We keep getting asked by our dealers for a filming robot that isn't tied to one spot: a six-axis robot arm on a cart that staff push by hand. It's for scenic sites, event firms and shops, who film visitors in the morning in one hall and in another after lunch. Nobody will bolt it to the floor. Staff roll it in on a hard, level floor, plug it in and film. Plan on 120 a year. The dealers need to sell it at around €45,000, so our own cost should stay under €20,000.

It has to carry a 6 kg camera, with its centre of mass up to 100 mm in front of the mount and 50 mm off to the side. The mount is ISO 9409-1-40-4-M6, because that's what the camera heads fit. I want the mount to get at least 1.9 m out from the arm's turning axis, cover 300° around the cart, and sweep at 2 m/s at full stretch. It must not tip, even when someone hits the stop at the worst moment. Supply is an ordinary single-phase 230 V, 16 A socket, 3.5 kW at most. It works indoors in the dry, so IP20 is enough.

For moving, it goes through a barrier-free door, 900 mm clear, and into a van or goods lift: folded, without camera, no more than 1.6 m long and 1.6 m high, and under 450 kg. Visitors are close by, behind a gate. Opening the gate or pressing stop must halt the arm even if one switching part has failed, it mustn't drop when the power goes, and staff must be able to free someone who is pinned. No motor cables dangling along the arm. The dealers do the repairs, with hand tools, so they must be able to change motors and the wrist on site.

## Design

**1. Not tipping decides the cart**

The worst case is the arm stretched sideways. Estimated link masses give J2, the shoulder, (23×0.35 + 18×0.76 + 9×1.43 + 1.3×1.95 + 6×2.12) × 9.81 ≈ 490 N m. J2 stands 96 mm off the turning axis, which adds about 54 N m. With 386 kg on the floor, the reaction lies 544 / (386×9.81) ≈ 144 mm from the middle. The casters stand 375 mm out with 28 mm trail, so the nearest wheel line is at 347 mm. At rest that is ample.

Starts and stops are harder. I estimate 325 mm for the worst single axis, or 1,230 N m against 386×9.81×0.347 = 1,314 N m. So:

- Three steel plates under the floor plate add 101 kg. Without them the cart resists only about 970 N m. A wider track could replace them, but would make the cart about 1.0 m wide, too much for the door. The fold-out feet of section 10 don't replace them either: without the plates they give 285×9.81×0.5 = 1,398 N m, and three axes stopping together bring 386×9.81×0.375 = 1,420 N m.
- J2's brake is set to 5 N m. A 12 N m brake could put up to 12×141 = 1,692 N m into the arm, more than the cart resists on its wheels and close to the 386×9.81×0.5 = 1,893 N m it resists on those feet. At 5 N m it holds 705 N m, 1.4 times the weight.
- When two or three of J1 to J3 move together, the controller halves their speeds.

**2. One thing to push**

A separate control cabinet would mean a second load to move and cables across the visitors' floor. The electronics therefore go under the arm, where their weight also helps. Four 50.8 mm square columns carry the arm between a 19 mm floor plate and a ground top plate. The sheet shell carries no arm load.

The push hoops are 676 mm high. That is low for pushing, but a level upper arm passes at about 900 mm. Handles that rise for moving still have to be added, and the push on the loaded cart measured.

**3. Reach that folds away**

Links of 735 and 1,170 mm, plus the 96 mm offset and 115 mm from wrist to mount, give 2,116 mm. Equal links would put the elbow's motors and reducers (14.1 kg) 217 mm further out and cost J2 another 30 N m. The price is more torque at J3.

The upper arm lies on one side of both joints, so the forearm folds past it. A fork would block that fold and need a second bearing at each joint. Both reducer seats lie in one plane and are machined in one clamping.

Stiffness sets the sections, not strength:

- The upper arm's slim part, taken as a square-cornered box 124×95×6, sees about 10 MPa at J2's 900 N m peak; the alloy stands some 60 MPa in fatigue.
- The forearm tube tapers from 84 to 75 mm outside, with a 5.5 mm wall. Taken as 75 mm throughout, it bends about 0.5 mm under 6 kg.

**4. Torque at each axis**

The rating is the lower of the reducer's own and motor × ratio × efficiency.

| Axis | Needed to hold, N m | Rated, N m | Limit |
|---|---|---|---|
| J1 | none | 460 | motor, 122:1 |
| J2 | 490 | 890 | motor, 141:1 |
| J3 | 160 | 210 | motor, 110:1 |
| J4 | 14 | 39 | reducer |
| J5 | 14 | 16 | reducer |
| J6 | 3 | 5.4 | reducer |

J1 to J3 use cycloidal reducers, whose own bearings carry the links. J4 to J6 use strain-wave units. A 90×115 ball bearing shares the forearm's bending with J4's unit. The base's four M16 screws, on a 204 mm square, see the most when the arm points over a corner: about 1,230 / (√2×0.204) = 4.3 kN on one screw.

**5. A slim wrist**

Driving J5 and J6 from the elbow needs nested shafts through the whole forearm. Two 100 W motors in the wrist body cost only 1.2×9.81×1.02 = 12 N m at J3. Belts under the side covers drive J5's reducer and a cross shaft. A mitre pair then turns J6, so the tilting body holds no motor.

**6. Cables inside, with end stops**

The harness rises through J1's hollow reducer, crosses a duct to J2's axis, and passes J3 and J4 through their pipes. J1 turns 340°, so plain twisting does and no slip ring is needed. I estimate 345° per metre there, so the leads must be robot cable rated for 360°.

J1 and J3 each end on a soft 19 mm square S355 bar with a polyurethane sleeve. It yields at 19.05³/4 × 355 = 614 N m, or 8 to 9 kN at the sleeve. A crash bends a cheap bar instead of breaking a casting.

**7. Power and stopping**

The motors add up to 3.65 kW, so the controller shares out the inlet's 3.5 kW. All six drives share one DC link, and a 40 ohm resistor takes the braking energy (385²/40 = 3.7 kW).

Stop button and gate each have two channels into a safety relay, which drops two contactors in series and cuts the brake supply. A key selector and a held button release one brake at a time with the drives dead. The button has its own 24 V battery, as on the mains supply alone it would free nobody in a power cut. The battery feeds nothing else, so the cut still sets every brake. Its 1 Ah holds J2's brake open for about an hour, at an estimated 1 A. For J2 the arm is first slung by its eye bolt, and for J3 by a strap round the forearm, as the eye bolt sits behind J3's axis. Where nothing overhead can take a sling, a prop from the floor must do it (section 10).

**8. Making 120 a year**

- **Base and turret band:** sand-cast ductile iron, low down where mass is welcome.
- **Turret, upper arm, elbow, forearm, wrist:** sand-cast A356-T6. Die-casting tools would not pay at this volume. The shapes need draft and 3 mm machining stock.
- **Frame and hoops:** sawn S235 square tube, mitred at 22.5° at the corners and welded.
- **Outriggers:** laser-cut S355, 44×19 mm. A diagonal stop may put an estimated 280 kg on one wheel: 280×9.81×0.113 / 2,661 mm³ = 117 MPa at the rail.
- **Shell:** 1.9 mm sheet, laser-cut, with one bend per facet, welded.
- **Spur gears:** 16MnCr5, hobbed, case-hardened and ground.
- **J4's hub and housing, tilting body, tool parts:** 6061-T6, turned or milled.
- **Plug carrier:** PA12, printed, as its comb and posts would need a mould.
- **Bought:** motors, reducers, drives, switchgear, bearings, belts, seals, casters.

**9. Assembly and service**

1. Weld and coat frame, pedestal and shell. Fit ballast, casters, the wired tray and the release battery, then lower the shell.
2. Bolt on the base, J1 reducer, band and turret.
3. Screw J2's reducer to the upper arm, hang the arm on the turret, and fit the J2 and J1 motors.
4. Build elbow and forearm on the bench, then mount them.
5. Pull in the harness at mid-travel and clip it.
6. Build the wrist, couple its four plugs, and push it onto the forearm.
7. Close the covers, fit tool mount and hoops, set the zero marks, test the stop circuit.

To change a wrist, a dealer removes eight M4 screws and draws it off. Coiled leads give about 230 mm of slack, which brings the plugs into the open.

**10. Check against the brief**

The model still lacks the rising handles of section 2 and, called for below, the four screw feet, the lock that keeps the drives dead until they are down, the prop, and the independent limit that guards the hoops.

- **6 kg, 100 mm ahead, 50 mm aside:** met on torque ratings; J5 is tightest, 14 of 16 N m.
- **Mount:** met, ISO 9409-1-40-4-M6: four M6 on a 40 mm circle, 25 mm recess, 6 mm pin hole.
- **Reach 1.9 m:** met, 2,116 mm.
- **300° around:** met, 340°.
- **2 m/s:** met on gearing; J1 gives 2.2 m/s even at half speed.
- **No tipping:** not met in every case. One axis stays within an estimated 325 of 347 mm. Two stopping together, with brakes 10 % strong, reach 345 mm, which leaves almost nothing. Three axes stopping together with all brakes 10 % strong reach about 375 mm and briefly unload two wheels. To be tested. Before release the cart needs four fold-out screw feet at the corners of a square whose sides lie 500 mm from the middle, and the drives must stay dead until the feet have lifted the wheels. That covers the 375 mm, even if it grows to 375×386/330 = 439 mm on a 330 kg cart; folded, the feet must stay within the 820 mm that passes the door. Their arms, hinges and latches, and the switches of the lock, have still to be worked out.
- **900 mm door:** met rolling straight, 820 mm over the caster pedals. Wheels swinging round reach 906 mm, so reversing in the doorway isn't met: the casters need a swing more than 3 mm shorter. Until then, don't reverse there.
- **Folded size:** met, 1.37 m long and 1.44 m high.
- **Under 450 kg:** met. The program's estimate is 330 kg; my sum of the pieces is nearer 380 kg, and the stability figures rely on that. Weigh the first one, and add ballast if it is light. The screw feet, prop and handles must fit in the 70 kg left.
- **230 V, 3.5 kW:** to be tested, as it rests on power sharing.
- **IP20:** met; air slots are 6 mm wide, and 12.5 mm is the limit.
- **Stopping with one fault, gate:** provided for, to be tested.
- **Freeing a person:** not met for J2 and J3. The brake release works without the mains, but these two also need a hoist and sling, which the cart doesn't carry. Before release the cart must carry a telescopic screw prop that holds the arm from the floor and winds it up, to be tried in the lowest and highest poses. Its range, its head and its place on the cart have still to be worked out.
- **No drop on power loss:** met by calculation for an arm at rest; each brake holds its axis even 10 % weak, J2's by the smallest factor (4.5×141 = 635 against 490 N m). Not met for a stretched arm swinging down at J2's 120°/s: its roughly 63 kg m², and an estimated 30 from the motor's rotor through the gearing, carry ½×93×2.09² = 203 J, and the spare 145 N m lets it run on by up to 203/145 rad, or 80°. J3 at 200°/s can run on further still, with an estimated 116 J against a spare 57 N m. The controller must cap the downward speeds of J2 and J3 by reach, and the gate's distance must allow for the rest.
- **No dangling cables:** met; only short leads show at the two turret motors.
- **Dealer repairs:** provided for with screwed joints and plugs, to be tried by a dealer. J2's and J3's brakes come off with their motors, so the arm must first be slung or propped; the prop has to suit this too.
- **€20,000:** not costed; the parts list must be priced first. Sand castings, tube and sheet, standard drives and shared pieces (stop bars, wrist covers) serve it.

Other weak spots:

- J2's buffers act more than 20° past its limits, and only the controller keeps the arm off the hoops. The buffers must move closer, and a limit independent of the controller must guard the hoops.
- J6's motor needs its full 6,000 rpm. The brief sets no speed for J6, so cap it lower.
- With the cart on its wheels, a diagonal stop briefly exceeds a caster's 200 kg rating; the screw feet must keep that load off them.
- On polished stone J1's 600 N m peak may turn the cart: at a friction of 0.3 the wheels resist only about 600 N m. Evenly loaded screw feet resist 0.3×386×9.81×0.5×√2 = 803 N m, but less when the arm leans on one side, so try it on such a floor.

design.py (build123d, millimetres) builds the pieces and their assembly, and ends with product, the parts list, where each made piece names the folder of its shop programs. Part 1 of 6:

FILE: design.py
"""Six-axis filming arm on a hand-pushed cart, with its controller in the cabinet under it."""

import functools
import math
from bisect import bisect
from dataclasses import dataclass, replace
from itertools import accumulate

from build123d import *


INCH = 25.4
PITCH = {3: 0.5, 4: 0.7, 5: 0.8, 6: 1.0, 8: 1.25, 10: 1.5, 12: 1.75, 16: 2.0, 20: 1.5}
CLEARANCE = {3: 3.4, 4: 4.5, 5: 5.5, 6: 6.6, 8: 9, 10: 11, 12: 13.5, 16: 17.5}
COUNTERBORE = {3: 6.5, 4: 8, 5: 10, 6: 11, 8: 15, 10: 18, 12: 20, 16: 28}
CAP_HEAD = {3: 5.5, 4: 7, 5: 8.5, 6: 10, 8: 13, 10: 16, 12: 18, 16: 24}  # ISO 4762
HEX_KEY = {3: 2.5, 4: 3, 5: 4, 6: 5, 8: 6, 10: 8, 12: 10, 16: 14}
NUT = {3: (5.5, 2.4), 4: (7, 3.2), 6: (10, 5.2)}  # ISO 4032: across flats, height
WASHER = {5: (5.3, 10, 1), 8: (8.4, 16, 1.6)}  # ISO 7089, 300 HV
CLINCH_NUT = ((5.4, 0.9), (7.9, 2))  # M4: shank and body
SUNK_HEAD = 2.24  # ISO 10642, x the diameter
LEAD_IN, DRILL_POINT = 0.5, 0.3  # the point x the diameter
EDGE_BREAK = 0.3  # on cut edges that a hand meets; drawn on the cabinet's sheet and plate, and left out on cast and tumbled pieces
SMALL_HOLE = 8  # up to this diameter, a hole in sheet keeps its edge
DOWEL_LAND, DOWEL_WAIST, DOWEL_PLAY = 0.25, 0.7, 0.02  # a diamond pin's head: its width at the lands and between them, x the diameter; its play (g6 in H7)
PIN_COLLAR, PIN_COLLAR_SEAT = (2, 1.5), (3, 1.7)  # a shouldered pin's collar and its counterbore: how much wider than the pin, height
PIN_GRAMS = 0.005  # a diamond pin's mass, x diameter x diameter x length
DOWEL_SLOT = 1
EASE, EASE_ANGLE = 1, 20  # the cone that leads an O-ring into its bore (ISO 3601-2), or a pipe into its lip seal (DIN 3760)
MARK = (3, 1.5)  # the two spots that line up across an axis at its zero: diameter, depth
SLIP, MILLED = 0.04, 0.02  # what comes off a spigot or shaft; what a seat too large for the boring head gets on top
GRIP = 0.96  # a rubber or polyurethane bore, as a share of what it is pushed on
PRESS, SHAFT_PRESS = 0.01, 0.004  # the interference of a ball bearing's rings or an m6 dowel, and on the 8 mm shaft (k5)
STOCK = 3  # machining stock on castings
DRAFT = math.tan(math.radians(1.5))
SHEET, THICK_SHEET = 1.9, 3.04  # 14 and 11 gauge

# Cart
DECK = 107
CART_X, CART_Y, CART_CUT = 505, 290, 65
RAIL, RAIL_WALL = 1.375 * INCH, INCH / 8
RAIL_HOLES, RAIL_HOLE = (-260, -205, 258), 7
CROSS_X, STRINGER_Y = 285, 95
CASTER_X, CASTER_Y = 415, 375
WHEEL_D, WHEEL_W, TRAIL, STEM = 100, 30, 28, 12
STEM_L = INCH / 2
CASTER_LEVER = (60, 14, 3, 12)  # on the fork's inner cheek: length, height, thickness, reach of its treads
OUTRIGGER_W, THICK_PLATE = 44, 0.75 * INCH
OUTRIGGER_T = THICK_PLATE
BRACE_X, BRACE_SPREAD, BRACE_W = 412, (39, 15), 5  # two stays between the right stringers; how far their near and far ends lie from BRACE_X
HOOP, HOOP_WALL = 1.25 * INCH, 1.6
POST_TOP, HOOP_TOP, HOOP_CUT = 214, 660, 62
SLEEVE, SLEEVE_WALL, SLEEVE_Z, SLEEVE_L = 1.5 * INCH, 2.8, 176, 86
SLEEVE_BOLTS, KNOB_Z = (187, 251), 222
CRUSH_TUBE, WELD_CHAMFER = 12, 1
KNOB_D, KNOB_L, KNOB_PLATE_T, KNOB_THREAD = 30, 29, INCH / 4, 8
BALLAST, KEEL = (525, 500), (525, 290)  # two plates between the rails, and a narrower one under them

# Cabinet: inner sizes of the shell at its foot and at its top
KNEE, TOP = 205, 529
FOOT_X, FOOT_Y, FOOT_CUT = 315, 278, 78
TOP_X, TOP_Y, TOP_CUT = 206, 169, 28
SKIRT, KNEE_R, SEAM = 97, 2.5, 0.1
COLUMN, COLUMN_X, COLUMN_Y = 2 * INCH, 155, 120
TOP_PLATE, HARNESS_HOLE = 18.7, 48
LID_OPENING = 284
SHELL_TAB_AT, SHELL_TAB_W = (292, 245.5), 18
SHIELD = [(147, 322), (182, 173), (158, 135), (124, 135), (60, 36)]  # right half: across, and up the slope from the knee
SHIELD_LAP, DOOR_LAP = 26, 16
SHIELD_PINS = [(side * x, v) for side in (-1, 1) for x, v in ((141, 285), (165, 185), (35, 43))]
SHIELD_PIN, KEYHOLE = (4, 8, 2), 8  # shank, head and its height; the lift that frees the panel
SHIELD_TAB, SHIELD_TAB_V, SHIELD_LOCK_AT = (24, 53, 11), 280, (-12, -153)  # width, length, hole; a screw from the lid passes it
BUTTONS, BUTTON_HOLE = [(112 + 38 * k, 45) for k in range(3)], 22.3
STOP_AT = (156, -57)
KEYS_AT, KEY_PITCH, LAMP_RISE = (168, 95), 18, 14
PANEL_BOARD, PANEL_HOLES, BRAKE_BOARD, BRAKE_HOLES = (84, 50), (37, 20), (130, 80), [(x, y) for x in (-60, 0, 60) for y in (-35, 35)]
BOARD_T, SPACER = 1.6, 6
PANEL_PLUG_AT, BRAKE_SUPPLY_AT, BRAKE_CONTROL_AT, BRAKE_RELEASE_AT = (0, -18), (40, 30), (-28, 32), (-28, -33)
BRAKE_OUTLETS = [(19 * (k - 2.5), -12) for k in range(6)]
BEND = 3.4  # cables bend at BEND x their diameter
MAINS_PAIR = 7  # live and neutral of 1.5 mm2, from the breaker to the contactors and the 24 V supply
HARNESS_CLIP, DUCT_CLIP = (28, 2, 15, 26, 6), (17, 1, 12, 16, 4)  # P-clips that close on the bundles: bore, band, width, reach, screw
CLIP_SPACER, ARM_CLIP_SPACER = 6, 20
EARTH_STUD, SMALL_LUG = (5.5, 0.8, 10), (4.3, 8, 0.8)  # M4: flange, its height, length; bore, outside, thickness
INLET_Z, INLET_HOLE = -33, 32
DOOR = [(150, 305), (195, 25)]
FAN, FAN_AT = 120, (0, 222)
AIR_SLOT, AIR_ROWS, REAR_AIR, LEFT_AIR = (54, 6), (-18, -30, -58, -70), [62 * (k - 2.5) for k in range(6)], (40, 102, 164)  # inlets in the skirts
# In the left skirt: sockets for guard and remote stop, pendant, trigger and network; antenna; brake selector and release button
SERVICE_SPOTS = [(-45 - 40 * k, z) for z, count in ((-58, 4), (-24, 3)) for k in range(count)]
TRAY_W, TRAY_T, TRAY_FOOT, TRAY_Y, TRAY_R, TRAY_GAP = 250, 4.76, 45, -25, 5, 2
# On the tray: width, height, depth, and where each stands (across, above the floor plate)
BIG_DRIVE, MID_DRIVE, SMALL_DRIVE, CONTROLLER = (70, 145, 170), (55, 145, 150), (40, 120, 130), (80, 120, 110)
LOW_ROW, HIGH_ROW = 112.5, 285  # 40 of air under and between the rows, and 10 or more beside each drive
BIG_DRIVES, MID_DRIVES, SMALL_DRIVES, CONTROLLERS = [(-77, LOW_ROW), (8, LOW_ROW)], [(85.5, LOW_ROW)], [(x, HIGH_ROW) for x in (-95, -45, 95)], [(25, HIGH_ROW)]
MAINS, DC_LINK, BUS, MOTOR = (k / 4.5 for k in (-1.5, -0.5, 0.5, 1.5))  # a drive's four plugs, as shares of its height
FILTER, FILTERS = (60, 90, 45), [(-80, 75)]
RESISTOR, RESISTOR_AT = (60, 165, 40), (-235, -105)  # it lies on the floor plate, which takes its heat
RELEASE_BATTERY, RELEASE_BATTERY_AT = (90, 90, 50), (-90, -205)  # on the floor plate too, where a hand reaches it behind the shield panel
BRAKE_BOARD_AT, DIN_Z, DIN_L = (0, 175), 288, 240
BREAKER, CONTACTOR, SAFETY_RELAY, SUPPLY = (36, 85, 70), (45, 78, 85), (22.5, 100, 100), (60, 110, 100)
BREAKER_X, CONTACTOR_X, SAFETY_RELAY_X, SUPPLY_X = -98, (-53, -4), 34, 82

BASE_H, J1_FACE, TURRET_Z = 103, 700, 740
SHOULDER_X, SHOULDER_Z = 96, 986
UPPER_ARM, FOREARM = 735, 1170
LEAN, DIP = 62, 1.2
ARM_FACE = -95  # the upper arm lies on both reducers in this plane
J3_RANGE, OVERRUN = (-228, 5), 1.2

# The stop of J1 and of J3: a soft steel bar that lies in a groove, bends in a crash and is then renewed
STOP_BAR, STOP_BAR_L, STOP_HOLES = 0.75 * INCH, 145, (15, 40)
STOP_GROOVE, STOP_SLEEVE = (19.2, 60), (25, 17)  # width, length

# Base
BARREL_R, BARREL_WALL, BASE_CEILING = 119, 10, 68
FOOT_IN, FOOT_OUT, FOOT_SEAT, FOOT_PITCH = 46, 138, 12, 204
BASE_DOWELS, BASE_DOWEL, DOWEL_PAD = [(0, -128), (-37, 128)], (10, 32), 20  # places; diameter, length; the height of their pads
POT_X, POT_D, POT_H = 168, 38, 56
POT_FLOOR, POT_THREAD, POT_LEAD, LEAD_HOLE, CAP_SPIGOT = 10, 20, 4.2, 10, 10
CELL, CELL_PAD = (14.5, 33.5), (14, 3.5)  # IEC 14335
CELL_TAB, COIN_SLOT = (11, 7, 0.4), (22, 3.2, 2)
MARK_BLOCK = (146, 22, 127)  # reach, half width, height
STOP_TOWER = (150, 25, 72)  # holds the J1 stop bar: reach, half width, height

# Turret band and turret, from their own feet
BAND_R, BAND_BOSS, BAND_STEP, BAND_SPIGOT = 146, 200, 6, 3
BAND_LIP = (152, 55, 105, 62)  # radius, start and end of the ramp, height
LUG = (102, 157, 44, 17)  # from, to, width, thickness
LUG_LET_IN = 4  # a pocket in the band takes the stop's blow off the lug's screws
INDEX_PIN = (143, 19, 18, 16)  # radius from J1, diameter, length, shank; it stands over the base's block when J1 is at zero, and meets the stop behind the base
GEAR_ROOM, GEAR_ROOM_H, CABLE_FLOOR = 170, 26, 37
J1_MOTOR_ANGLE, J1_MOTOR_SEAT = 125, 60
UPRIGHT_BACK, J2_CASE_SEAT, J2_ROOM_END = 8, -66, -14
# rows: height, x from and to, y from and to, fullness, parting
TURRET_BODY = [(-7, -143, 143, -143, 143, 2, 0), (20, -144, 144, -144, 144, 2, 0), (30, -145, 144, -145, 145, 2, 0),
               (48, -154, 144, -152, 152, 2, 0), (70, -158, 144, -155, 155, 2, 0), (90, -153, 140, -151, 151, 2, 0), (102, -142, 130, -140, 140, 2, 0),
               (108, -129, 118, -127, 127, 2, 0), (117, -110, 100, -108, 108, 2, 0)]
TURRET_ROOM = [(37, -136, 122, -134, 134, 2, 0), (70, -147, 126, -144, 144, 2, 0), (86, -144, 124, -141, 141, 2, 0), (95, -135, 117, -133, 133, 2, 0),
               (100, -124, 108, -122, 122, 2, 0), (108, -108, 94, -106, 106, 2, 0)]
TURRET_DOME = 5
UPRIGHT = [(12, -10, 132, -70, 11, (6, 4), 0), (50, -20, 146, -84, 11, (6, 4.5), 0), (95, -20, 156, -88, 11, (6, 5), 0),
           (140, -14, 174, -88, 11, (6, 5), 0), (195, -13, 196, -88, 11, (6, 5), 0), (240, -14, 206, -88, 11, (6, 5), 0),
           (356, -14, 206, -88, 11, (6, 5), 0)]
UPRIGHT_ROOM = [(85, -9, 142, -78, 1, 4.5), (140, -4, 163, -78, 1, 4.5), (180, -3, 180, -78, 1, 4.5)]
UPRIGHT_R, TURRET_WALL = 110, 8
DUCT_FOOT, DUCT_BULGE, DUCT_W, DUCT_BORE = (30, 62), (80, 143), 98, 46
DUCT_BACK, DUCT_FLOOR, DUCT_JOINT, DUCT_FRONT = -203, -210, -226, -243
BUFFER_AT, BUFFER_TILT, BUFFER = (110, 68), 30, (22, 40, 60)
BUFFER_PAD, BUFFER_DOWEL, BUFFER_DOWEL_IN, BUFFER_DOWEL_AT = -108, (6, 50), 12, (-5, 11)  # the dowels only keep the buffer on its abutment
BUMPER, BUMPER_STUD, BUMPER_AT, BUMPER_SEAT = (40, 45), (10, 20), (-24, -126), 108  # J2's backward stop: diameter, length
GROMMETS, GROMMET_D, GROMMET_BORE, GROMMET_SEAT = [(-72, -36), (70, 46)], 34, 17, 112  # the motors' plugs pass the holes, and the slit grommets go in after them

# Upper arm: x from J2 to J3
# rows: x, z from and to, depth from and to (toward the viewer), fullness, parting
ARM_PARTING, ARM_WALL, SHOULDER_R = 138, 6, 113
ARM_ROWS = [(x, z0, z1, 99, near, (4.5, 4), ARM_PARTING) for x, z0, z1, near in (
    (-113, -113, 113, 197), (6, -113, 112, 197), (45, -104, 99, 197), (90, -90, 72, 196), (135, -87, 50, 195), (185, -88, 36, 194),
    (300, -88, 34, 194), (450, -87, 37, 194), (520, -81, 51, 194), (595, -73, 69, 194), (660, -73, 80, 194), (735, -76, 79, 194))]
ELBOW_R, ELBOW_RIM, ELBOW_ROOM, J3_WALL = 86, -202, 138, 16
J2_PAD, J2_WALL, J2_EYE, J2_EYE_PAD = 150, 28, 64, 92
J2_HAUNCH = 300  # inside, the pad runs out into the wall as a flat cone: its diameter at the seat's level
EYE_LINER = (60, 70, 16)  # bore, outside, length
J3_STOP, J3_STOP_T, J3_STOP_EAR = (81.75, 16.5, -17, 107), 0.375 * INCH, (107, 8, 34)  # on the J3 case: radius, width, from and to in degrees; an ear's reach, land, and foot in degrees
J3_STOP_DOWEL, J3_STOP_SEAT = (8, 24), 8.2  # diameter, length; its blind seat in the stop
J3_BAR_FOOT, STOP_BOSS = (498, -15), (60, -77)  # the J3 stop bar on the arm's far face; its boss's width and face
ARM_RIBS, ARM_RIB_T = [(140, -55, -100), (140, 18, 70)], 8  # behind the walls that strike buffer and bumper: x, z from and to
ARM_LANE, SHOULDER_LOOP_R, SHOULDER_LOOP = -160, 80, (-110, -160, -210, -260)  # the harness's depth in the arm, and its corners round J2
HAND_HOLE, HAND_HOLE_AT, HARNESS_PLATE = (64, 40, 12), (215, -26), (96, 66, 10)  # in the far face: length, width, corner
ARM_PADS = [(630, -20, 16), (596, -22, 20), (178, -49, -9)]  # x, z from and to
ARM_TAPS = [(143, -40), (84, -42), (141, 0), (83, 16)]
ELBOW_COVER_D, ELBOW_COVER_T, ELBOW_COVER_RELIEF, RELIEF_BEVEL = 160, 5, 2, 1.5

# Elbow housing: x along the forearm, from J3. Its outline is drawn round these circles: x, z, radius
ELBOW_OUTLINE = [(-40, 33, 63), (-33, -28, 70), (12, -72, 63), (62, -45, 40), (67, 44, 37), (42, 58, 47)]
TUB_RIM, TUB_WALL, J3_MOTOR_SEAT, J3_ROOM_END, J3_CASE_SEAT = 78, 9, -5, -20, -66
J3_MOTOR_ANGLE, J4_MOTOR_ANGLE, J4_MOTOR_X = -80, 35, 56
BRACKET_T, BRACKET_FOOT, GUIDE_FLOOR, BELT_SLACK = 14.9, 12, -6, 4  # the J4 bracket slides in a groove of the tub's floor
J3_MOTOR_ROOM = 3  # the tub's wall steps back round the J3 motor's flange
DRUM_R, DRUM_END, SLEEVE_SEAT = 70, 126, 108
J4_HOUSING_D, J4_SPIGOT, J4_FLOOR, J4_HUB_D = 126, 118, 8, 110
J4_BEARING, J4_BEARING_X, J4_HUB_FLANGE = (90, 115, 13), 163, 14  # ball bearing 6818
EYE_AT, POCKET_AT, POCKET_FLOOR, NUB_AT, NUB_FACE = (-104, 10), (77, 68), -32, (-10, 42), -100
POD, POD_H, MOTOR_COVER_T = 100, 66, 5

# Forearm: x from J3
FOREARM_ROOT, FOREARM_END = 192, 912
ROOT_FLANGE, END_FLANGE = (116, 12), (98, 8)
TUBE_ROOT_D, TUBE_D, TUBE_WALL, TAPER_END = 84, 75, 5.5, 600
ROOT_PILOT, END_PILOT, PILOT_H = 80, 68, 3  # spigots on the J4 hub and the wrist centre the forearm
RIB_Y, RIB_T, RIB_H = 21, 8, 53

# Plug carrier: z from the wrist's spigot into the forearm
WRIST_LEADS = [(5, 135), (4, 315), (5, 45), (4, 225)]  # power and encoder of J5, then of J6: diameter, and angle about the forearm
BULKHEAD, CARRIER_POST, CARRIER_STEM, COMB = (59, 3), (8, 30), (10, 87), (26, 10)  # diameter, length
POST_CIRCLE, SOCKET_CIRCLE, CABLE_TIE = 50, 40, (3.6, 1.2)
SOCKET_THREAD, SOCKET_BACK, SOCKET_COLLAR, SOCKET_NOSE, SOCKET_NUT = 12, 10, (15, 4), 8, 3  # IEC 61076-2, M12 x 1
COUPLING, PLUG_BODY = (15, 13), (13, 29)
COIL_R, COIL_PITCH, COIL_TURNS = 23, 32, 2  # the leads' spare length, which lets the wrist be drawn off until its plugs are in the open

# Wrist: x from J5
WRIST_R, WRIST_BACK, WRIST_HALF, WRIST_WALL = 40, -205, 50, 8
FORK_HALF, FORK_END, NECK_D, WRIST_FLANGE_T = 28, -70, 70, 10
J5_MOTOR_X, J6_MOTOR_X, WINDOW = -114, -189, (46, 44)
WRIST_PAD, WRIST_TAPS = (-170, -128, 5), [(-180, -38), (-47, -38)]
COVER_H, COVER_LIP, COVER_WALL = 26, 5, 4
COVER_TOP, COVER_WAIST = (30, 25), -85  # the cover's face: its radius round J5, and its half width from the waist back
MOTOR_PLATE, SLOT_X, SLOT_L = (76, 44), 30, 9.5
PULLEY_D, PULLEY_TEETH, PULLEY_Y, BELT_W, BELT_T = 22.2, 24, 55.5, 9, 1.3  # HTD 3M
HAND_R, HAND_FOOT, HAND_BORE, HAND_WALL = 27, -22, 30, 10
TRUNNION_D, TRUNNION_END, BEARING_Y = 45, 46, 37
BEARING_FLOAT = 0.5  # the reducer alone locates J5; the ball bearing's outer ring slides, clear of its shoulder
BEVEL_TEETH, BEVEL_MOUNT, BEVEL_FACE = 20, 19, 4  # module 1
COLLAR, COLLAR_STEP, TOOL_NECK, TOOL_DOME, TOOL_DISC = (50, 14), (39, 10), (17, 22), (54, 13), (70, 14)  # diameter, length
TOOL_HEAD, NECK_FILLET = (26, 7), 1.5  # the neck's wide end, which carries the tang
TANG, TANG_L = 13, 4
TOOL_SPIGOT, TOOL_SEAT = (12, 3), 17.5  # the spigot centres the disc on J6; the washer's seat, from the tool face


@dataclass(frozen=True)
class Motor:
    """A servo motor's catalogue sizes."""
    frame: int
    pilot: tuple  # diameter, height
    circle: int
    screw: int
    flange: int
    shaft: tuple  # diameter, length
    key: tuple  # width, height above the shaft; a width of 0 is a flat
    lengths: tuple  # stator, brake, encoder


@dataclass(frozen=True)
class Reducer:
    """A reducer's catalogue sizes; depths count back from its output face."""
    body: int
    length: int
    proud: int
    flange: tuple  # diameter, depth from and to
    output: int
    spigot: tuple  # diameter, height
    hub: tuple  # input: diameter, bore, depth from and to
    ratio: float


@dataclass(frozen=True)
class Pair:
    """A spur pair between a motor and a hollow reducer."""
    module: float
    pinion: int
    wheel: int
    width: int

    @property
    def centres(self):
        return self.module * (self.pinion + self.wheel) / 2


@dataclass(frozen=True)
class BeltStage:
    """A toothed belt between a motor and a hollow reducer: HTD 5M."""
    pitch: int
    small: int
    large: int
    centres: float
    width: int
    back: float  # the belt's thickness over the pulleys
    groove: tuple  # depth, root radius, tip radius, flank angle

    def outside(self, teeth):
        return round(teeth * self.pitch / math.pi - 1.14, 2)


J1_MOTOR = Motor(130, (110, 6), 145, 8, 12, (22, 55), (6, 2.5), (104, 36, 37))
J2_MOTOR = Motor(130, (110, 6), 145, 8, 12, (22, 55), (6, 2.5), (134, 36, 37))
J3_MOTOR = Motor(80, (70, 3), 90, 5, 8, (19, 35), (6, 2.5), (86, 32, 22))
J4_MOTOR = Motor(60, (50, 3), 70, 4, 7, (14, 30), (5, 2), (80, 32, 22))
WRIST_MOTOR = Motor(40, (30, 2.5), 46, 3, 5, (8, 18), (0, -0.5), (54, 24, 18))
J1_REDUCER = Reducer(192, 80, 2, (228, 38, 68), 168, (110, 4), (66, 48, -46, 78), 32.54)
J2_REDUCER = Reducer(160, 68, 7, (189, 7, 29), 138, (80, 4), (36, 0, 10, 85), 141)
J3_REDUCER = Reducer(146, 53, 3, (176, 13, 29), 124, (70, 4), (52, 32, 2, 57), 36.57)
J4_REDUCER = Reducer(90, 46, 2, (110, 30, 42), 74, (46, 3), (42, 26, 2, 70), 50)
J5_REDUCER = Reducer(50, 21, 2, (64, 14, 19), 34, (12, 2), (8, 0, 4, 41), 100)
J6_REDUCER = Reducer(38, 26, 1, (54, 1, 24), 33, (12, 2), (8, 0, 4, 39), 100)
J1_PAIR, J3_PAIR = Pair(1.5, 27, 101, 16), Pair(1.5, 24, 72, 16)
J4_BELT, J4_PULLEY_W, J4_PULLEY_FLANGE = BeltStage(5, 22, 36, 56.4, 9, 1.7, (2.16, 1.56, 0.48, 7)), 11, (62, 4)
BACKLASH, WHEEL_RECESS, PINION_HUB = 0.08, 2, 12
J1_PIPE, J3_PIPE, J4_PIPE = (44, 38, 72, 168), (30, 25, 60, 105), (24, 20, 48, 101)  # outside, bore, flange, length
J1_PIPE_TIP, J3_PIPE_TIP, PIPE_LINER = 40.6, 27.3, (1.5, 16, 3)  # DIN 3760; the liner's wall and length, and how far it stands out
PIPE_FLANGE = 4
J1_SEAL, J3_SEAL = (44, 60, 7), (30, 42, 7)  # DIN 3760
O_RING_CORD, GROOVE_W, GROOVE_DEPTH = 3, 4, 2.3
CASE_RINGS = (187, 155, 141)  # bores of the O-rings on the J1, J2 and J3 reducers
GREASE_PLUG, PORT_THREAD = 6, 8


# ---------------------------------------------------------------- faces, patterns and machined features

WAYS = {"+Z": Plane.XY, "-Z": Plane((0, 0, 0), (1, 0, 0), (0, 0, -1)), "-Y": Plane.XZ, "+Y": Plane((0, 0, 0), (1, 0, 0), (0, 1, 0)),
        "+X": Plane.YZ, "-X": Plane((0, 0, 0), (0, 1, 0), (-1, 0, 0))}
SKETCHED = {"X": "+X", "Y": "-Y", "Z": "+Z"}
CENTRE = ((0, 0),)
UP, DOWN = (Align.CENTER, Align.CENTER, Align.MIN), (Align.CENTER, Align.CENTER, Align.MAX)


def on(way, level, spot=(0, 0)):
    """A place on a face that looks `way` and lies at `level` on that axis; spot holds the other two coordinates."""
    xyz = list(spot)
    xyz.insert("XYZ".index(way[1]), level)
    return Pos(*xyz) * WAYS[way].location


def plane(axis, level):
    """The sketch plane across an axis."""
    return Plane(on(SKETCHED[axis], level))


def sign(way):
    return 1 if way[0] == "+" else -1


def polar(radius, angle, centre=(0, 0)):
    return centre[0] + radius * math.cos(math.radians(angle)), centre[1] + radius * math.sin(math.radians(angle))


def ring(count, circle, start=0, centre=(0, 0)):
    return [polar(circle / 2, start + 360 * k / count, centre) for k in range(count)]


def corners(x, y, centre=(0, 0)):
    return [(centre[0] + i * x, centre[1] + j * y) for i, j in ((1, 1), (-1, 1), (-1, -1), (1, -1))]


def about(spots, centre):
    return [(x - centre[0], y - centre[1]) for x, y in spots]


def block(x0, x1, y0, y1, r):
    """A rounded rectangle, as its four corner circles."""
    return [(x1 - r, y1 - r, r), (x0 + r, y1 - r, r), (x0 + r, y0 + r, r), (x1 - r, y0 + r, r)]


def grown(circles, by):
    return [(x, y, r + by) for x, y, r in circles]


def hull(circles):
    """The face that a taut band round circles (x, y, r), listed counter-clockwise, encloses."""
    if len(circles) == 1:
        x, y, r = circles[0]
        return Face(Wire.make_circle(r, Plane((x, y, 0))))
    pairs = list(zip(circles, circles[1:] + circles[:1]))
    leaves = [math.degrees(math.atan2(b[1] - a[1], b[0] - a[0]) - math.acos((a[2] - b[2]) / math.dist(a[:2], b[:2]))) for a, b in pairs]
    edges = []
    for k, (a, b) in enumerate(pairs):
        start, sweep = leaves[k - 1], (leaves[k] - leaves[k - 1]) % 360
        edges.append(Edge.make_three_point_arc(*(polar(a[2], start + sweep * t, a) for t in (0, 0.5, 1))))
        edges.append(Edge.make_line(polar(a[2], leaves[k], a), polar(b[2], leaves[k], b)))
    return Face(Wire(edges))


def drafted(axis, *sections, mode=Mode.ADD):
    """A straight-sided loft along an axis through sections (level, circles)."""
    loft([plane(axis, level) * hull(circles) for level, circles in sections], ruled=True, mode=mode)


def cone(axis, start, d0, end, d1, spot=(0, 0), mode=Mode.ADD):
    with Locations(on("+-"[end < start] + axis, start, spot)):
        Cone(d0 / 2, d1 / 2, abs(end - start), align=UP, mode=mode)


def spun(points, axis=Axis.Z):
    """The solid of a half section (radius, height) turned about z."""
    return Solid.revolve(Face(Wire.make_polygon([(r, 0, z) for r, z in points])), 360, axis)


def stepped(steps, start=0, bore=0, edge=LEAD_IN):
    """A turned shape along z from steps (diameter, length); outer corners and the bore's mouths are chamfered."""
    sizes, points, z = [0, *(d for d, _ in steps), 0], [], start
    for k, (d, length) in enumerate(steps):
        below, above = (edge if d - other > 2.5 * edge else 0 for other in (sizes[k], sizes[k + 2]))
        points += [(d / 2 - below, z), (d / 2, z + below), (d / 2, z + length - above), (d / 2 - above, z + length)]
        z += length
    mouth = edge if bore else 0
    points += [(bore / 2 + mouth, z), (bore / 2, z - mouth), (bore / 2, start + mouth), (bore / 2 + mouth, start)]
    return spun(list(dict.fromkeys(points)))


def recess(d, depth):
    """The room of a turned seat under z = 0, with its lead-in."""
    return spun([(0, 0), (d / 2 + LEAD_IN, 0), (d / 2, -LEAD_IN), (d / 2, -depth), (0, -depth)])


@dataclass(frozen=True)
class Cut:
    """One machined feature, which the shop's programs are written from."""
    kind: str
    way: str
    level: float
    spots: tuple
    d: float
    depth: float
    inner: float = 0
    through: bool = False


_open_pieces = []


def piece(make):
    """Builds a piece once, and keeps the list of its machined features with it."""
    @functools.cache
    @functools.wraps(make)
    def built(*args):
        _open_pieces.append([])
        part = make(*args)
        part.cuts = _open_pieces.pop()
        return part
    return built


def _machine(cut, points):
    _open_pieces[-1].append(cut)
    tool = spun(list(dict.fromkeys(points)))
    add([tool.moved(on(cut.way, cut.level, spot)) for spot in cut.spots], mode=Mode.SUBTRACT)


def drilled(way, level, spots, d, depth, kind="drill"):
    _machine(Cut(kind, way, level, tuple(spots), d, depth), [(0, 0), (d / 2, 0), (d / 2, -depth), (0, -depth)])


def countersunk(way, level, spots, d, depth):
    """For the head of an ISO 10642 screw."""
    r, head = CLEARANCE[d] / 2, SUNK_HEAD * d / 2
    _machine(Cut("countersink", way, level, tuple(spots), 2 * r, depth, 2 * head), [(0, 0), (head, 0), (r, r - head), (r, -depth), (0, -depth)])


def reamed(way, level, spots, d, depth, through=False):
    """A dowel hole; a blind one has the drill's room and its point under it."""
    floor, point = (depth, 0) if through else (depth + 1, DRILL_POINT * d)
    _machine(Cut("ream", way, level, tuple(spots), d, depth, through=through), [(0, 0), (d / 2, 0), (d / 2, -floor), (0, -floor - point)])


def tapped(way, level, spots, d, depth, through=False):
    """A thread at its major diameter; a blind one has two pitches of tap drill under it."""
    core, floor = (d - PITCH[d]) / 2, depth + 2 * PITCH[d] * (not through)
    under = [] if through else [(core, -depth), (core, -floor)]
    _machine(Cut("tap", way, level, tuple(spots), d, depth, through=through), [(0, 0), (d / 2, 0), (d / 2, -depth), *under, (0, -floor)])


def bored(way, level, d, depth, spots=CENTRE, inner=0, fit=False):
    """A round pocket, or a ring round `inner`. A fit locates another piece, and has a lead-in on its bore or spigot."""
    out, core = (0, LEAD_IN * fit) if inner else (LEAD_IN * fit, 0)
    points = [(d / 2 + out, 0), (d / 2, -out), (d / 2, -depth), (inner / 2, -depth), (inner / 2, -core), (inner / 2 - core, 0)]
    _machine(Cut("fit" if fit else "bore", way, level, tuple(spots), d, depth, inner), points)


def ported(way, level, spots, depth):
    """A grease way of the tap drill's size, threaded at its mouth for a plug."""
    r, core = GREASE_PLUG / 2, (GREASE_PLUG - PITCH[GREASE_PLUG]) / 2
    _machine(Cut("port", way, level, tuple(spots), GREASE_PLUG, depth), [(0, 0), (r, 0), (r, -PORT_THREAD), (core, -PORT_THREAD), (core, -depth), (0, -depth)])


def eased(way, level, d, spot=(0, 0)):
    """The mouth of a bore that an O-ring is pushed into; it opens wider than the ring."""
    depth = EASE / math.tan(math.radians(EASE_ANGLE))
    _machine(Cut("ease", way, level, (spot,), d, depth), [(0, 0), (d / 2 + EASE, 0), (d / 2, -depth), (0, -depth)])


def marked(way, level, spot):
    """A zero mark. With an axis's two marks in line, its motor is within a turn of the count that the controller keeps for it."""
    d, depth = MARK[0], MARK[1] + 2
    _machine(Cut("mark", way, level + 2 * sign(way), (spot,), d, depth), [(0, 0), (d / 2, 0), (d / 2, -depth), (0, -depth - DRILL_POINT * d)])


def faced(way, level, stock=2 * STOCK, circles=None):
    """Takes off what stands beyond `level`: all over, or within the hull of circles."""
    _open_pieces[-1].append(Cut("face", way, level + sign(way) * stock, tuple(circles or ()), 0, stock))
    region = plane(way[1], level) * hull(circles or [(0, 0, 2000)])
    extrude(region, stock, dir=WAYS[way].z_dir, mode=Mode.SUBTRACT)


def deburred(*outside):
    """Breaks the cut edges round the faces that look outward. Small holes are covered by their screws, studs and nuts."""
    rims = [edge for face in outside for wire in face.wires() if wire.length > math.pi * SMALL_HOLE for edge in wire.edges()]
    chamfer([edge for edge in rims if rims.count(edge) == 1], EDGE_BREAK)


def slotted(way, level, pair, d, depth):
    """The seat of the second of two dowels: a close slot that points at the first, and so takes up the error in their distance."""
    first, second = pair
    angle = math.degrees(math.atan2(first[1] - second[1], first[0] - second[0]))
    faced(way, level - sign(way) * depth, depth, [(*polar(end * DOWEL_SLOT / 2, angle, second), (d + MILLED) / 2) for end in (-1, 1)])


@dataclass(frozen=True)
class Bolts:
    """A screwed joint: the heads look `way` and bear at `seat`, and `grip` of the length passes through."""
    way: str
    seat: float
    spots: list
    d: int
    length: int
    grip: float
    standard: str = "ISO4762"
    washers: bool = False

    @property
    def lift(self):
        return WASHER[self.d][2] if self.washers else 0

    @property
    def joint(self):
        return self.seat - sign(self.way) * self.grip

    @property
    def depth(self):
        return math.ceil(self.length - self.grip - self.lift + 1.5 * PITCH[self.d])

    def clear(self, face=None):
        """Clearance holes in the piece under the heads, counterbored from `face`."""
        if face is not None:
            drilled(self.way, face, self.spots, WASHER[self.d][1] + 2 if self.washers else COUNTERBORE[self.d], abs(face - self.seat), kind="sink")
        drilled(self.way, self.seat, self.spots, CLEARANCE[self.d], self.grip)

    def thread(self, through=None):
        """Tapped holes in the other piece: blind, or through a wall of that thickness."""
        tapped(self.way, self.joint, self.spots, self.d, through or self.depth, through=bool(through))


@dataclass(frozen=True)
class Dowel:
    """A diamond pin, which clocks a joint that a pilot centres; half of it stands in each face.
    A plain one is pressed into a reducer's steel; between two links it has a collar, which they shut in."""
    spot: tuple
    d: int
    length: int
    collar: bool = False

    @property
    def grams(self):
        return round(PIN_GRAMS * self.d ** 2 * self.length, 1)

    def hole(self, way, level, centre=(0, 0)):
        reamed(way, level, [(centre[0] + self.spot[0], centre[1] + self.spot[1])], self.d, self.length / 2 + 0.5)

    def collar_seat(self, way, level):
        drilled(way, level, [self.spot], self.d + PIN_COLLAR_SEAT[0], PIN_COLLAR_SEAT[1], kind="sink")


@dataclass(frozen=True)
class FaceSeal:
    """An O-ring in a face that looks `way`; the piece that squeezes it stands `gap` off that face."""
    way: str
    level: float
    bore: int
    spot: tuple = (0, 0)
    gap: float = 0

    @property
    def place(self):
        return on(self.way, self.level + sign(self.way) * (self.gap - GROOVE_DEPTH / 2), self.spot)

    def groove(self):
        bored(self.way, self.level, self.bore - 1 + 2 * GROOVE_W, GROOVE_DEPTH - self.gap, [self.spot], inner=self.bore - 1)

    def pilot_seat(self, depth):
        """The seat of a motor's pilot, with the ring round the pilot's root."""
        bored(self.way, self.level, self.bore + 2 * GROOVE_W, GROOVE_DEPTH, [self.spot])
        bored(self.way, self.level - sign(self.way) * GROOVE_DEPTH, self.bore + MILLED, depth - GROOVE_DEPTH, [self.spot], fit=True)


def gear_outline(module, teeth):
    """Involute teeth of 20 degrees, with a tooth on the x axis."""
    pitch = module * teeth / 2
    base, tip, root = pitch * math.cos(math.radians(20)), pitch + module, pitch - 1.25 * module
    involute = lambda r: math.tan(math.acos(base / r)) - math.acos(base / r)
    half = lambda r: math.degrees((math.pi * module / 2 - BACKLASH) / (2 * pitch) + involute(pitch) - involute(r))
    low = max(base, root + 0.25 * module)
    flank = [(r, half(r)) for r in (low, (low + tip) / 2, tip)]
    foot, step, edges = flank[0][1] + math.degrees(0.2 * module / root), 360 / teeth, []
    for k in range(teeth):
        rise, fall = ([polar(r, k * step + way * angle) for r, angle in flank] for way in (-1, 1))
        edges += [Edge.make_line(polar(root, k * step - foot), rise[0]), Edge.make_three_point_arc(*rise), Edge.make_line(rise[2], fall[2]),
                  Edge.make_three_point_arc(*fall[::-1]), Edge.make_line(fall[0], polar(root, k * step + foot)),
                  Edge.make_line(polar(root, k * step + foot), polar(root, (k + 1) * step - foot))]
    return Face(Wire(edges))


def pulley_outline(belt, teeth):
    """HTD grooves (ISO 13050, H5M): a round root, flanks that open outward and rounded tips, with a groove on the x axis."""
    rim, (depth, root, tip, flank), step = belt.outside(teeth) / 2, belt.groove, 360 / teeth
    centre = rim - depth + root
    mouth = flank + math.degrees(math.asin((root + tip - centre * math.sin(math.radians(flank))) / (rim - tip)))
    edges = []
    for at in (k * step for k in range(teeth)):
        belly = [polar(root, at + way * (90 + flank), polar(centre, at)) for way in (-1, 1)]
        edges += [Edge.make_three_point_arc(belly[0], polar(rim - depth, at), belly[1]),
                  Edge.make_three_point_arc(*(polar(rim, at + turn) for turn in (mouth, step / 2, step - mouth)))]
        for way, start in zip((-1, 1), belly):
            crest = [polar(tip, at + way * turn, polar(rim - tip, at + way * mouth)) for turn in (flank - 90, -45, mouth)]
            edges += [Edge.make_line(start, crest[0]), Edge.make_three_point_arc(*crest)]
    return Face(Wire(edges))


# ---------------------------------------------------------------- flowing bodies

def section(x, y0, y1, z0, z1, n, mid, slope, side):
    """The outline across X at x: y0 to y1 wide at height mid, z0 to z1 high. n: 2 an ellipse, 3 full, 6 nearly square; (above, below) if they differ. Both halves lean in from mid by slope, the draft."""
    y, half, edges = (y0 + y1) / 2, (y1 - y0) / 2, []
    for high, power in zip((z1 - mid, z0 - mid), n if isinstance(n, tuple) else (n, n)):
        if abs(high) < 1e-6:
            edges.append(Edge.make_line((x, y1, mid), (x, y0, mid)))
            continue
        lean = min(slope * abs(high), 0.6 * half)
        turns = [k * math.pi / 400 for k in range(401)]
        rise = [abs(math.sin(t)) ** (2 / power) if 0 < k < 400 else 0 for k, t in enumerate(turns)]
        fine = [Vector(x, y + (half - lean * r) * math.copysign(abs(math.cos(t)) ** (2 / power), math.cos(t)), mid + high * r) for t, r in zip(turns, rise)]
        run = [0, *accumulate((b - a).length for a, b in zip(fine, fine[1:]))]
        spots = [(bisect(run, s := run[-1] * k / 12) - 1, s) for k in range(1, 12)]
        points = [fine[0], *(fine[i] + (fine[i + 1] - fine[i]) * ((s - run[i]) / (run[i + 1] - run[i])) for i, s in spots), fine[-1]]
        ways = [Vector(0, -lean, way * high).normalized() * (run[-1] / 12) for way in (1, -1)]
        edges.append(Edge.make_spline(points, ways, parameters=list(range(13)), scale=False))
    return Wire([edges[side < 0], Edge.make_line((x, y0, mid), (x, y1, mid))] if side else edges)


def rounded(s, depth, how):
    """Rows that close the end s over depth: a "dome", a barrel about "y" or "z" (which narrows at its tip, for draft), or "flat" with an edge of that radius."""
    x, y0, y1, z0, z1, n, mid = s
    y, out = (y0 + y1) / 2, []
    for f in (0.12, 0.2, 0.3, 0.4, 0.5, 0.6, 0.7, 0.8, 0.87, 0.93, 0.97, 0.99, 1):
        fy, fz = {"dome": (f, f), "y": (1, f), "z": (f, 1 - (1 - f) ** 4 * 1.3), "flat": (1, 1)}[how]
        edge = abs(depth) * (1 - f) * (how == "flat")
        out.append((x + depth * (1 - math.sqrt(1 - f * f)), y + (y0 - y) * fy + edge, y + (y1 - y) * fy - edge, mid + (z0 - mid) * fz + edge, mid + (z1 - mid) * fz - edge, n, mid))
    return out


def even(rows):
    """Rows at even steps, on curves that pass through the given ones and never overshoot them: a loft through uneven sections bulges."""
    flat = [(*r[:5], *(r[5] if isinstance(r[5], tuple) else (r[5], r[5])), r[6]) for r in rows]
    steps = [math.hypot(b[0] - a[0], max(abs(v - u) for u, v in zip(a[1:5], b[1:5]))) for a, b in zip(flat, flat[1:])]
    rates = [[(v - u) / h for u, v in zip(a, b)] for a, b, h in zip(flat, flat[1:], steps)]
    slopes = [rates[0], *([2 * p * q / (p + q) if p * q > 0 else 0 for p, q in zip(a, b)] for a, b in zip(rates, rates[1:])), rates[-1]]
    out, count = [], min(max(round(sum(steps) / 15), 20), 40)
    for i in range(count):
        s, k = i * sum(steps) / (count - 1), 0
        while k < len(steps) - 1 and s > steps[k]:
            s, k = s - steps[k], k + 1
        t, h = s / steps[k], steps[k]
        r = [(1 + 2 * t) * (1 - t) ** 2 * a + t * (1 - t) ** 2 * h * p + t * t * (3 - 2 * t) * b + t * t * (t - 1) * h * q for a, b, p, q in zip(flat[k], flat[k + 1], slopes[k], slopes[k + 1])]
        out.append((*r[:5], (r[5], r[6]), r[7]))
    return out


def laid(rows, wall, start, end, past):
    rows = [(*r[:5], r[5] if len(r) > 5 else 2.5, r[6] if len(r) > 6 else (r[3] + r[4]) / 2) for r in rows]
    if wall:
        slope = lambda k, i: (rows[min(k + 1, len(rows) - 1)][i] - rows[max(k - 1, 0)][i]) / (rows[min(k + 1, len(rows) - 1)][0] - rows[max(k - 1, 0)][0])
        rows = [(r[0], *(r[i] + wall * math.hypot(1, slope(k, i)) * (1 if i % 2 else -1) for i in range(1, 5)), *r[5:]) for k, r in enumerate(rows)]
    for way, how in ((1, start), (-1, end)):
        first, rest = (rows[0], rows[1:]) if way > 0 else (rows[-1], rows[-2::-1])
        first = (first[0] + way * (wall if how else -past * bool(wall)), *first[1:])
        rows = ((rounded(first, way * max(how[0] - wall, 1), how[1]) if how else [first]) + rest)[::way]
    return even(rows)


def body(rows, wall=0.0, start=None, end=None, side=0, past=1.0, draft=1.5, at=Plane.XY):
    """A smooth solid along X through rows (x, y0, y1, z0, z1, n, mid); n and mid may be left off; mid = z0 (a flat bottom) is for solid bodies with square or dome ends only.
    start, end: (depth, "dome", "y", "z" or "flat") closes that end inside the first or last x, round or with an edge radius, and the next row lies further in than depth; None cuts it square and leaves it open.
    With wall: the room inside, which runs past an open end. side: 1 or -1 gives only what lies above or below mid; a room then reaches 1 past it, so that a half shell is the one less the other. at: where X, Y and Z lie."""
    rows = [(*r[:6], r[6] - side * bool(wall)) for r in laid(rows, wall, start, end, past)]
    near = [(rows[max(k - 1, 0)], rows[min(k + 1, len(rows) - 1)]) for k in range(len(rows))]
    steep = [min(math.hypot(1, max(abs(b[1] - a[1]), abs(b[2] - a[2])) / (b[0] - a[0])), 4) for a, b in near]
    return Solid.make_loft([at * section(*r, math.tan(math.radians(draft)) * s, side) for r, s in zip(rows, steep)])


# ---------------------------------------------------------------- sizes that follow, and the screwed joints

J2_AT = (SHOULDER_X, SHOULDER_Z - TURRET_Z)
J1_MOTOR_AT = polar(J1_PAIR.centres, J1_MOTOR_ANGLE)
J3_MOTOR_AT = polar(J3_PAIR.centres, J3_MOTOR_ANGLE)
J4_MOTOR_AT = polar(J4_BELT.centres, J4_MOTOR_ANGLE)
J3_AT = (UPPER_ARM, 0)
J1_BAR_SEAT, J1_BAR_FOOT = INDEX_PIN[0] - STOP_BAR / 2, STOP_TOWER[2] - STOP_GROOVE[1]
BAND_H = TURRET_Z - J1_FACE
BASE_RECESS = J1_REDUCER.length - J1_REDUCER.flange[2] + 2
J1_PIPE_SEAT = BASE_H - BASE_RECESS - 8
J3_SEAT = ARM_FACE - J3_WALL

J4_FACE = SLEEVE_SEAT + J4_FLOOR + J4_REDUCER.flange[2]
HUB_FLOOR = J4_FACE + 12
WRIST_FACE = FOREARM_END - FOREARM
SOCKET_SEAT = CARRIER_POST[1] + BULKHEAD[1]
COMB_AT, PLUG_END = SOCKET_SEAT + CARRIER_STEM[1], SOCKET_SEAT + SOCKET_COLLAR[1] + COUPLING[1] + PLUG_BODY[1]
J5_CASE_SEAT = -HAND_R - J5_REDUCER.flange[1]
J6_FACE = HAND_FOOT - J6_REDUCER.flange[2]
COLLAR_L = COLLAR[1] + COLLAR_STEP[1]
TOOL_L = TOOL_NECK[1] + TOOL_DOME[1] + TOOL_DISC[1]
TOOL_FACE = J6_FACE - COLLAR_L + TANG_L - TOOL_L
FLOOR_TOP, POST_FOOT = DECK + THICK_PLATE, DECK + OUTRIGGER_T
HARNESS_Z = TOP - TOP_PLATE - CLIP_SPACER - HARNESS_CLIP[0] / 2 - HARNESS_CLIP[1]
DUCT_ARC = Edge.make_three_point_arc(DUCT_FOOT, DUCT_BULGE, J2_AT)
DUCT_BENDS = (0.35, 0.7)  # the harness runs straight between these two places of the duct, through its clip
DUCT_RUN = Edge.make_line(*(DUCT_ARC @ t for t in DUCT_BENDS))
DUCT_LANE = DUCT_FLOOR - DUCT_CLIP[0] / 2 - DUCT_CLIP[1]
DUCT_CLIP_TURN = math.degrees(math.atan2((DUCT_RUN % 0).Y, (DUCT_RUN % 0).X)) - 90
J3_PILOT_FLOOR = J3_MOTOR_SEAT - J3_MOTOR.pilot[1] - 0.3
TUB_FLOOR = J3_MOTOR_SEAT + 2
J4_PULLEY_X = J4_MOTOR_X + J4_MOTOR.shaft[1] - J4_PULLEY_W  # where the teeth of both pulleys begin

# The grease of J1, J2 and J3 is shut in by these face seals, a ring on each reducer's case and the lip seals on the pipes
J1_PIPE_SEAL, J1_OUTPUT_SEAL, BAND_SEAL = FaceSeal("+Z", J1_PIPE_SEAT, 47), FaceSeal("-Z", 0, 157), FaceSeal("+Z", BAND_H, 247)
J1_MOTOR_SEAL, J2_MOTOR_SEAL = FaceSeal("+Z", J1_MOTOR_SEAT, J1_MOTOR.pilot[0], J1_MOTOR_AT), FaceSeal("+Y", UPRIGHT_BACK, J2_MOTOR.pilot[0], J2_AT)
J2_OUTPUT_SEAL, J3_OUTPUT_SEAL = FaceSeal("+Y", ARM_FACE, 125), FaceSeal("+Y", ARM_FACE, 77, J3_AT)
J3_PIPE_SEAL, J3_MOTOR_SEAL = FaceSeal("-Y", J3_SEAT, 34, J3_AT), FaceSeal("+Y", J3_PILOT_FLOOR, 55, J3_MOTOR_AT, gap=0.3)
# Each of the three has a way in and a way out for new grease, all on the hidden sides: way, face, places, depth
J1_DRAIN, J1_FILL = ("-X", -117, [(0, BASE_H - BASE_RECESS + 3)], 24), ("+Y", 145, [(0, GEAR_ROOM_H / 2)], 61)
J2_PORTS, J3_PORTS = ("+Y", UPRIGHT_BACK, ring(2, 148, 105, J2_AT), 23), ("+Y", TUB_FLOOR, [(-50, -10), (48, -14)], 18)
# One dowel clocks each reducer's output, the J2 and J3 cases, and the turret on its band
OUTPUT_DOWELS = {J1_REDUCER: Dowel((0, 70), 10, 24), J2_REDUCER: Dowel((54, 0), 8, 20), J3_REDUCER: Dowel((0, 50), 6, 16),
                 J4_REDUCER: Dowel(polar(30, 22.5), 4, 12), J5_REDUCER: Dowel(polar(13, 30), 3, 10), J6_REDUCER: Dowel((12.5, 0), 3, 10)}
BAND_DOWEL, J2_CASE_DOWEL = Dowel((108, 0), 10, 24, collar=True), Dowel(polar(87.5, 15), 6, 16)


def at_buffer(across, along):
    """A place on the turret, measured from the buffer's middle: toward the arm, and along the buffer."""
    return polar(along, 90 + BUFFER_TILT, polar(across, BUFFER_TILT, BUFFER_AT))


def at_hand_hole(length, width, r):
    return [(*spot, r) for spot in corners(length / 2 - r, width / 2 - r, HAND_HOLE_AT)]


def round_duct(reach):
    """Twelve places round the duct's rim, `reach` from its middle line."""
    def spot(t, turn):
        tangent = DUCT_ARC.tangent_at(t)
        return polar(reach, math.degrees(math.atan2(tangent.Y, tangent.X)) + turn, tuple(DUCT_ARC.position_at(t)))
    sides = [spot(t, turn) for t in (0.25, 0.55, 0.85) for turn in (-90, 90)]
    return [*sides, spot(1, -45), spot(1, 45), spot(0, -90), spot(0, 90), spot(0, -150), spot(0, 150)]


def on_outline(k, angle):
    """The middle of the elbow housing's rim, on its k-th circle."""
    return polar(ELBOW_OUTLINE[k][2] - TUB_RIM * DRAFT - TUB_WALL / 2, angle, ELBOW_OUTLINE[k])


def motor_spots(motor, at=(0, 0)):
    return ring(4, motor.circle, 45, at)


def motor_bolts(motor, way, seat, at, length):
    return Bolts(way, seat + sign(way) * motor.flange, motor_spots(motor, at), motor.screw, length, motor.flange)


COVER_RIM = WRIST_R - 3.8
BUFFER_DOWELS = [at_buffer(BUFFER_DOWEL_AT[0], way * BUFFER_DOWEL_AT[1]) for way in (-1, 1)]
# In the cart's frame
FLOOR_BOLTS = Bolts("-Z", DECK - RAIL_WALL, corners(CROSS_X, 150), 10, 16, RAIL_WALL)
BALLAST_BOLTS = Bolts("-Z", DECK - 3 * THICK_PLATE, corners(190, 60), 12, 70, 3 * THICK_PLATE)
SHELL_BOLTS = Bolts("+Z", DECK + THICK_SHEET, corners(*SHELL_TAB_AT), 4, 8, THICK_SHEET, "ISO7380")
TRAY_BOLTS = Bolts("+Z", FLOOR_TOP + TRAY_T, [(x, TRAY_Y - 30) for x in (-35, 45)], 6, 12, TRAY_T)
LID_BOLTS = Bolts("+Z", TOP + SHEET, corners(187, 125) + corners(160, 153), 6, 12, SHEET, "ISO7380")
SHIELD_BOLT = Bolts("+Z", TOP + SHEET, [SHIELD_LOCK_AT], 8, 80, SHEET, "ISO7380")
POT_BOLTS = Bolts("+Z", TOP + SHEET + 5, [(POT_X - 4, y) for y in (-4.2, 4.2)], 3, 16, SHEET + 5)
EARTH_BOLTS = Bolts("+Z", FLOOR_TOP + 1.6, [(225, 40), (225, 128), (225, 100), (40, -150), (10, -100)], 6, 12, 1.6)  # inlet, shell, door, shield, tray
TRAY_TOP_BOLTS = Bolts("+Z", TOP, [(x, TRAY_Y - 30) for x in (-60, 60)], 6, 25, 0)  # tight in the top plate; their tips steady the tray
HARNESS_CLIP_BOLT = Bolts("-Z", TOP - TOP_PLATE - CLIP_SPACER - 2 * HARNESS_CLIP[1], [(-HARNESS_CLIP[3], 75)], HARNESS_CLIP[4], 25,
                          CLIP_SPACER + 2 * HARNESS_CLIP[1], "ISO4017")
# In the tray's
COLUMN_L = TOP - TOP_PLATE - FLOOR_TOP
TRAY_H = COLUMN_L - TRAY_GAP
BOX_EAR, DIN_T = 2, 1


def ear_spots(size, places):
    return [(x, z + way * (size[1] / 2 + 5)) for x, z in places for way in (-1, 1)]


DRIVE_BOLTS = Bolts("+Y", BOX_EAR, [s for unit in ((BIG_DRIVE, BIG_DRIVES), (MID_DRIVE, MID_DRIVES), (SMALL_DRIVE, SMALL_DRIVES), (CONTROLLER, CONTROLLERS))
                                    for s in ear_spots(*unit)], 4, 6, BOX_EAR)
MAINS_BOLTS = Bolts("-Y", -TRAY_T - BOX_EAR, ear_spots(FILTER, FILTERS), 4, 6, BOX_EAR)
RESISTOR_BOLTS = Bolts("+Z", FLOOR_TOP + BOX_EAR, ear_spots(RESISTOR, [RESISTOR_AT]), 4, 10, BOX_EAR)  # in the cart's frame
RELEASE_BATTERY_BOLTS = Bolts("+Z", FLOOR_TOP + BOX_EAR, ear_spots(RELEASE_BATTERY, [RELEASE_BATTERY_AT]), 4, 10, BOX_EAR)  # likewise
DIN_BOLTS = Bolts("-Y", -TRAY_T - DIN_T, [(x, DIN_Z) for x in (-80, 80)], 4, 5, DIN_T)
TRAY_EARTH_BOLT = Bolts("-Y", -TRAY_T - SMALL_LUG[2], [(10, 45)], 4, 5, SMALL_LUG[2])
BRAKE_BOARD_BOLTS = Bolts("-Y", -TRAY_T - SPACER - BOARD_T, [(BRAKE_BOARD_AT[0] + x, BRAKE_BOARD_AT[1] + y) for x, y in BRAKE_HOLES], 3, 12, SPACER + BOARD_T)
# On the shell's faces
KEY_SPOTS = [(KEYS_AT[0] + KEY_PITCH * (k - 1.5), KEYS_AT[1]) for k in range(4)]
LAMP_SPOTS = [(x, v + LAMP_RISE) for x, v in KEY_SPOTS]
PANEL_BOARD_AT = (KEYS_AT[0], KEYS_AT[1] + LAMP_RISE / 2)
PANEL_STUDS = corners(*PANEL_HOLES, PANEL_BOARD_AT)
DOOR_BOLTS = Bolts("+Z", SHEET, [(side * x, v) for side in (-1, 1) for x, v in ((138, 297), (164, 165), (180, 33))], 4, 8, SHEET, "ISO7380")
FAN_BOLTS = Bolts("+Z", SHEET, corners(52.5, 52.5, FAN_AT), 4, 12, SHEET, "ISO7380")
INLET_BOLTS = Bolts("+Z", 3, corners(17, 19), 4, 8, 3, "ISO7380")
# In the base's
FOOT_BOLTS = Bolts("+Z", FOOT_SEAT, corners(FOOT_PITCH / 2, FOOT_PITCH / 2), 16, 30, FOOT_SEAT)
J1_CASE_BOLTS = Bolts("+Z", BASE_H + 22, ring(4, 210, 34) + ring(4, 210, 56), 10, 40, 22)
J1_PIPE_BOLTS = Bolts("+Z", J1_PIPE_SEAT + PIPE_FLANGE, ring(4, 62, 45), 4, 10, PIPE_FLANGE)
J1_BAR_BOLTS = Bolts("+Y", J1_BAR_SEAT + STOP_BAR, [(0, J1_BAR_FOOT + at) for at in STOP_HOLES], 8, 35, STOP_BAR)
# In the band's
J1_OUTPUT_BOLTS = Bolts("+Z", 30, ring(10, 140), 10, 50, 30)
BAND_BOLTS = Bolts("-Z", BAND_STEP + 9, ring(8, 266, 22.5), 8, 40, BAND_H - BAND_STEP - 9)
LUG_BOLTS = Bolts("-Z", BAND_STEP - 9, [(LUG[0] + 11, y) for y in (-11, 11)], 8, 30, 9 + LUG_LET_IN)
# In the turret's
J1_MOTOR_BOLTS = motor_bolts(J1_MOTOR, "+Z", J1_MOTOR_SEAT, J1_MOTOR_AT, 25)
J2_MOTOR_BOLTS = motor_bolts(J2_MOTOR, "+Y", UPRIGHT_BACK, J2_AT, 25)
J2_CASE_BOLTS = Bolts("+Y", J2_CASE_SEAT + 62, ring(12, 175, 0, J2_AT), 8, 80, 62, washers=True)
DUCT_BOLTS = Bolts("-Y", DUCT_BACK - 6, ring(4, 59, 20, DUCT_FOOT), 5, 16, 6)
DUCT_COVER_BOLTS = Bolts("-Y", DUCT_JOINT - 5, round_duct(DUCT_W / 2 - 6), 4, 14, 5)
DUCT_CLIP_BOLT = Bolts("-Y", DUCT_FLOOR - 2 * DUCT_CLIP[1], [polar(-DUCT_CLIP[3], DUCT_CLIP_TURN, tuple(DUCT_RUN @ 0.5))], DUCT_CLIP[4], 8, 2 * DUCT_CLIP[1])
# In the upper arm's
J2_OUTPUT_BOLTS = Bolts("+Y", ARM_FACE + 52, ring(12, 108, 15), 10, 70, 52)
J3_OUTPUT_BOLTS = Bolts("-Y", J3_SEAT, ring(10, 100, 0, J3_AT), 8, 30, J3_WALL, washers=True)
J3_PIPE_BOLTS = Bolts("-Y", J3_SEAT - PIPE_FLANGE, ring(4, 50, 45, J3_AT), 4, 8, PIPE_FLANGE)
J3_BAR_BOLTS = Bolts("+Y", ARM_FACE + STOP_BAR, [(J3_BAR_FOOT[0] + at, J3_BAR_FOOT[1]) for at in STOP_HOLES], 8, 35, STOP_BAR)
HARNESS_PLATE_BOLTS = Bolts("+Y", ARM_FACE + THICK_SHEET, corners(39, 24, HAND_HOLE_AT), 4, 12, THICK_SHEET, "ISO7380")
ARM_CLIP_BOLT = Bolts("-Y", ARM_FACE - ARM_CLIP_SPACER - 2 * DUCT_CLIP[1], [(HAND_HOLE_AT[0], HAND_HOLE_AT[1] - 10)], DUCT_CLIP[4], 25, ARM_CLIP_SPACER + 2 * DUCT_CLIP[1])
ELBOW_COVER_BOLTS = Bolts("-Y", ELBOW_RIM - ELBOW_COVER_T, ring(8, 151, 22.5, J3_AT), 4, 12, ELBOW_COVER_T, "ISO7380")
# In the elbow's
J3_CASE_CIRCLE = 162
J3_CASE_SPOTS, J3_STOP_DOWELS = ring(12, J3_CASE_CIRCLE, -15), ring(4, J3_CASE_CIRCLE)[:2]
J3_CASE_DOWEL = Dowel(polar(J3_CASE_CIRCLE / 2, 180), 6, 16)
J3_CASE_BOLTS = Bolts("-Y", J3_CASE_SEAT - 16, J3_CASE_SPOTS[5:], 6, 30, 16)
J3_STOP_BOLTS = Bolts("-Y", J3_CASE_SEAT - 21, J3_CASE_SPOTS[:5], 6, 35, 21)
POCKET_BOLT, NUB_BOLT = Bolts("-Y", POCKET_FLOOR, [POCKET_AT], 6, 10, 0), Bolts("-X", NUB_FACE, [NUB_AT], 6, 8, 0)  # they close threads for a camera lead's clips
J3_MOTOR_BOLTS = motor_bolts(J3_MOTOR, "+Y", J3_MOTOR_SEAT, J3_MOTOR_AT, 16)
